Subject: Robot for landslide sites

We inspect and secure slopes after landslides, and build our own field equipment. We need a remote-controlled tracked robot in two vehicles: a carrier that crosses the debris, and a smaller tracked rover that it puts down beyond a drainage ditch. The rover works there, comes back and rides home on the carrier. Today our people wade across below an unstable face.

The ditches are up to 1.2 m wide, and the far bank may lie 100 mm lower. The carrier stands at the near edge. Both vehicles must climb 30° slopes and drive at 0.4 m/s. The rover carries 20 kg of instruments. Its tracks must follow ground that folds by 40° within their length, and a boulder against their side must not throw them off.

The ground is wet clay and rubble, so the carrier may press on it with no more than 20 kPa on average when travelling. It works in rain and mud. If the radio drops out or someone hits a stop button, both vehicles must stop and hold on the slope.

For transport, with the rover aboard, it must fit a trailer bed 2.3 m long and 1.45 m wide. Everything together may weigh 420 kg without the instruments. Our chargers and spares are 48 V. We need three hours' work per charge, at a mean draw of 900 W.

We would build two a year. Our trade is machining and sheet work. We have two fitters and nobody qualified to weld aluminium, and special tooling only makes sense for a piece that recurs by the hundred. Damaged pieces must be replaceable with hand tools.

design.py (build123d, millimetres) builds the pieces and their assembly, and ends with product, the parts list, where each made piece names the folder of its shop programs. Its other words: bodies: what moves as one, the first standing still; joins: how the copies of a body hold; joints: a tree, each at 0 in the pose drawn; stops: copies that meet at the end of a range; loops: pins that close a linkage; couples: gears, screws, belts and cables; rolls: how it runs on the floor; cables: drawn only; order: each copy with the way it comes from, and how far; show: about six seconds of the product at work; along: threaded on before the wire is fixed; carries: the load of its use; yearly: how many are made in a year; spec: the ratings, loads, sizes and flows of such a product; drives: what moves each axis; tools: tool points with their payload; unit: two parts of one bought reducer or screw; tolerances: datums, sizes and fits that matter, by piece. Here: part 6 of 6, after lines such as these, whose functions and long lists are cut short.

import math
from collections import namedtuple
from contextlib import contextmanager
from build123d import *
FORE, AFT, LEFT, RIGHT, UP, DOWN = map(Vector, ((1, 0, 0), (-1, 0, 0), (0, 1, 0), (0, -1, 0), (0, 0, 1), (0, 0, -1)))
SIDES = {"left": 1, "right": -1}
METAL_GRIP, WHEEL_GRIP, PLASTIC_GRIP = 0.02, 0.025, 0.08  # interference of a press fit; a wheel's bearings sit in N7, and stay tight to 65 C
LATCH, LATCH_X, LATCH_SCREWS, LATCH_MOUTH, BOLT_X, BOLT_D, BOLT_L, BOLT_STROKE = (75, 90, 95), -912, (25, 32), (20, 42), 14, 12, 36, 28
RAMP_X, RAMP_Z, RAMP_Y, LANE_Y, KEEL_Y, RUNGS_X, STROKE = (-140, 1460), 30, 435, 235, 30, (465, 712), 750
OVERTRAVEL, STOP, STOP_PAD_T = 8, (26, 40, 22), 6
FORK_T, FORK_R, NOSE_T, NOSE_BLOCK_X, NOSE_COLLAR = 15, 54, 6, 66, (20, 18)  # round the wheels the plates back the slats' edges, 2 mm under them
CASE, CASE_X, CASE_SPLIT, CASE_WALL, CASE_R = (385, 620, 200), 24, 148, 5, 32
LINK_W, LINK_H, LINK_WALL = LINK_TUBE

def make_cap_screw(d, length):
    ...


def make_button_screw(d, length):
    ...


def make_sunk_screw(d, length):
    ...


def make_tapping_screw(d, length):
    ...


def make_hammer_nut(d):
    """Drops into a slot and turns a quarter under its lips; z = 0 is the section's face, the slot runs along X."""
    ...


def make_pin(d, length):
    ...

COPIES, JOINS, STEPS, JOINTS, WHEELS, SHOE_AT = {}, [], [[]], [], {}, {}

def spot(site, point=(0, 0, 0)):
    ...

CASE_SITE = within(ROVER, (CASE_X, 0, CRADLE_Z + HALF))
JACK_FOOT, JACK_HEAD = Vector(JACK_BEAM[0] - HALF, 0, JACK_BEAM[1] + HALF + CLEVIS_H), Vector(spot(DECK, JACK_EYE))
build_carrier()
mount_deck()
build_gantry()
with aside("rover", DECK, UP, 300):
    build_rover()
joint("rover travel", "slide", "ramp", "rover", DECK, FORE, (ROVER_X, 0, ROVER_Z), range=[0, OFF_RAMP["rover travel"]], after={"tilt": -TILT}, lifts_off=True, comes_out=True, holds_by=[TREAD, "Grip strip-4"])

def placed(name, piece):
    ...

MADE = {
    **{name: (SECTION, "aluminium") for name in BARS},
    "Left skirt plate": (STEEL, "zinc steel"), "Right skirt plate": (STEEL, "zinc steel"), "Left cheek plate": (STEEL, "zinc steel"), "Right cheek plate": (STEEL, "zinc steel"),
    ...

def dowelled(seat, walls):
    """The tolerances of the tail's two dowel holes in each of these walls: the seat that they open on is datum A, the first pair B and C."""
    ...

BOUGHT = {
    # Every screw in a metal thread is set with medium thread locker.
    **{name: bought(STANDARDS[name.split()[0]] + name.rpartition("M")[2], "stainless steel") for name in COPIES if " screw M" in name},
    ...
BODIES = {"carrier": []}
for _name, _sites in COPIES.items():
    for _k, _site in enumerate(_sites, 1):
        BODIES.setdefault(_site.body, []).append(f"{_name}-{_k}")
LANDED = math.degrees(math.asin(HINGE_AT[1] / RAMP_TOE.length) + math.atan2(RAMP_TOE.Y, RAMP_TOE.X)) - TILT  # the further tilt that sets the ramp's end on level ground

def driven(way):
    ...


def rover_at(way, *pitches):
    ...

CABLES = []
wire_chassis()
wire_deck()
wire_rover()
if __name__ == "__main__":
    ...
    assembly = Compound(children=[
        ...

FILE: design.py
        *placed("Case pin", make_pin(5 + PLASTIC_GRIP, 76)),  # Case pin
        *placed("Hammer nut M6", make_hammer_nut(6)),  # Hammer nut M6
        *placed("Hammer nut M5", make_hammer_nut(5)),  # Hammer nut M5
        *placed("Button screw M10x20", make_button_screw(10, 20)),  # Button screw M10x20
        *placed("Button screw M10x25", make_button_screw(10, 25)),  # Button screw M10x25
        *placed("Button screw M10x30", make_button_screw(10, 30)),  # Button screw M10x30
        *placed("Button screw M3x6", make_button_screw(3, 6)),  # Button screw M3x6
        *placed("Button screw M4x10", make_button_screw(4, 10)),  # Button screw M4x10
        *placed("Button screw M4x12", make_button_screw(4, 12)),  # Button screw M4x12
        *placed("Button screw M4x20", make_button_screw(4, 20)),  # Button screw M4x20
        *placed("Button screw M4x40", make_button_screw(4, 40)),  # Button screw M4x40
        *placed("Button screw M4x8", make_button_screw(4, 8)),  # Button screw M4x8
        *placed("Button screw M5x10", make_button_screw(5, 10)),  # Button screw M5x10
        *placed("Button screw M5x12", make_button_screw(5, 12)),  # Button screw M5x12
        *placed("Button screw M5x16", make_button_screw(5, 16)),  # Button screw M5x16
        *placed("Button screw M5x25", make_button_screw(5, 25)),  # Button screw M5x25
        *placed("Button screw M5x8", make_button_screw(5, 8)),  # Button screw M5x8
        *placed("Button screw M6x10", make_button_screw(6, 10)),  # Button screw M6x10
        *placed("Button screw M6x12", make_button_screw(6, 12)),  # Button screw M6x12
        *placed("Button screw M6x16", make_button_screw(6, 16)),  # Button screw M6x16
        *placed("Button screw M6x20", make_button_screw(6, 20)),  # Button screw M6x20
        *placed("Button screw M8x20", make_button_screw(8, 20)),  # Button screw M8x20
        *placed("Button screw M8x40", make_button_screw(8, 40)),  # Button screw M8x40
        *placed("Cap screw M4x12", make_cap_screw(4, 12)),  # Cap screw M4x12
        *placed("Cap screw M5x16", make_cap_screw(5, 16)),  # Cap screw M5x16
        *placed("Cap screw M5x20", make_cap_screw(5, 20)),  # Cap screw M5x20
        *placed("Cap screw M5x100", make_cap_screw(5, 100)),  # Cap screw M5x100
        *placed("Cap screw M6x16", make_cap_screw(6, 16)),  # Cap screw M6x16
        *placed("Cap screw M6x20", make_cap_screw(6, 20)),  # Cap screw M6x20
        *placed("Cap screw M6x40", make_cap_screw(6, 40)),  # Cap screw M6x40
        *placed("Cap screw M8x16", make_cap_screw(8, 16)),  # Cap screw M8x16
        *placed("Cap screw M8x20", make_cap_screw(8, 20)),  # Cap screw M8x20
        *placed("Cap screw M8x35", make_cap_screw(8, 35)),  # Cap screw M8x35
        *placed("Cap screw M8x65", make_cap_screw(8, 65)),  # Cap screw M8x65
        *placed("Sunk screw M5x16", make_sunk_screw(5, 16)),  # Sunk screw M5x16
        *placed("Sunk screw M5x20", make_sunk_screw(5, 20)),  # Sunk screw M5x20
        *placed("Sunk screw M5x30", make_sunk_screw(5, 30)),  # Sunk screw M5x30
        *placed("Sunk screw M6x12", make_sunk_screw(6, 12)),  # Sunk screw M6x12
        *placed("Sunk screw M6x16", make_sunk_screw(6, 16)),  # Sunk screw M6x16
        *placed("Tapping screw M3.5x13", make_tapping_screw(3.5, 13)),  # Tapping screw M3.5x13
    ])

product = {
    "name": "Tracked landslide response robot",
    "yearly": 2,
    "pieces": {**{name: {"folder": name.lower().replace(" ", "_"), "material": material, "finish": finish} for name, (material, finish) in MADE.items()}, **BOUGHT},
    "bodies": BODIES,
    "joins": JOINS,
    "joints": JOINTS,
    "loops": [{"between": ["jack rod", "deck"], "at": list(JACK_HEAD), "axis": [0, 1, 0]}],
    "stops": [
        {"joint": "ramp slide", "at": OVERTRAVEL, "between": ["Guide carriage-2", "Stop pad-2"]},
        {"joint": "ramp slide", "at": -STROKE - OVERTRAVEL, "between": ["Guide carriage-1", "Stop pad-1"]},
        *[{"joint": "latch", "at": at, "between": ["Latch bolt-1", "Latch-1"]} for at in (0, BOLT_STROKE)],
    ],
    "couples": [
        {"follows": "ball screw", "drive": "ramp slide", "ratio": -36, "between": ["Ball screw-1", "Ball nut-1"], "unit": True},
        *[{"follows": f"{side} motor gear", "drive": f"{side} pulley", "ratio": -1, "between": [f"Spur gear-{2 * k}", f"Spur gear-{2 * k - 1}"]} for k, side in enumerate(SIDES, 1)],
        *[{"follows": f"{side} {name}", "drive": f"{side} sprocket", "between": [WHEELS[f"{side} {name}"], f"Sprocket-{k}"], "belt": f"Main track-{k}"}
          for k, side in enumerate(SIDES, 1) for name in ("idler", "roller 1", "roller 2", "roller 3", "roller 4")],
    ],
    "drives": [
        *[{"joint": f"{side} sprocket", "by": [f"Main gearmotor-{k}", f"Main gearmotor output-{k}"], "rated": 125, "peak": 300, "speed": 360, "brake": True} for k, side in enumerate(SIDES, 1)],
        *[{"joint": f"{side} pulley", "by": [f"Rover gearmotor-{k}", f"Rover gearmotor output-{k}"], "rated": 35, "peak": 70, "speed": 500, "brake": True} for k, side in enumerate(SIDES, 1)],
        {"joint": "tilt", "by": ["Tilt actuator-1", "Tilt actuator rod-1"], "rated": 1300, "peak": 1400, "speed": 2.5, "brake": True},
        {"joint": "latch", "by": ["Latch-1", "Latch bolt-1"], "rated": 15, "peak": 30, "speed": 200},
        {"joint": "ramp slide", "by": ["Slide gearmotor-1", "Slide gearmotor output-1"], "rated": 850, "peak": 1400, "speed": 100, "brake": True},
    ],
    "tools": [{"on": "Case base-1", "at": spot(CASE_SITE, (0, 0, CASE[2] / 2)), "payload_kg": 20}],
    "order": STEPS[0],
    "cables": CABLES,
    "rolls": {"along": [1, 0, 0], "wheels": []},
    "show": [
        {"move": {**driven(-250), **rover_at(380), "ramp slide": -380, "latch": BOLT_STROKE}, "seconds": 1.2},
        {"move": {**driven(0), **rover_at(0), "ramp slide": 0}, "seconds": 1.3},
        {"move": {"tilt": LANDED}, "seconds": 0.7},
        {"move": {"latch": 0}, "seconds": 0.2},
        {"move": rover_at(80, 0), "seconds": 0.3, "steady": True},
        {"move": rover_at(340, 0, 0, 0, 0), "seconds": 1, "steady": True},
        {"move": rover_at(520, 0, 0, -2, -8), "seconds": 0.7, "steady": True},
        {"move": rover_at(650, 0, 0, -8, -6.5), "seconds": 0.6, "steady": True},
    ],
    "tolerances": {  # each piece's dowel holes are reamed in one set-up
        "Tail link": dowelled(LEFT * LINK_W / 2, [LEFT * s * (LINK_W - LINK_WALL) / 2 for s in SIDES.values()]),
        **{plate: dowelled(Vector(), [UP * FORK_T / 3]) for plate in ("Gear plate", "Window plate")},
    },
    "carries": [{"on": ["Case base-1"], "newtons": 200}],
    "spec": {"grams": 340000, "volts": 48, "watts": 900, "run_hours": 3},
}
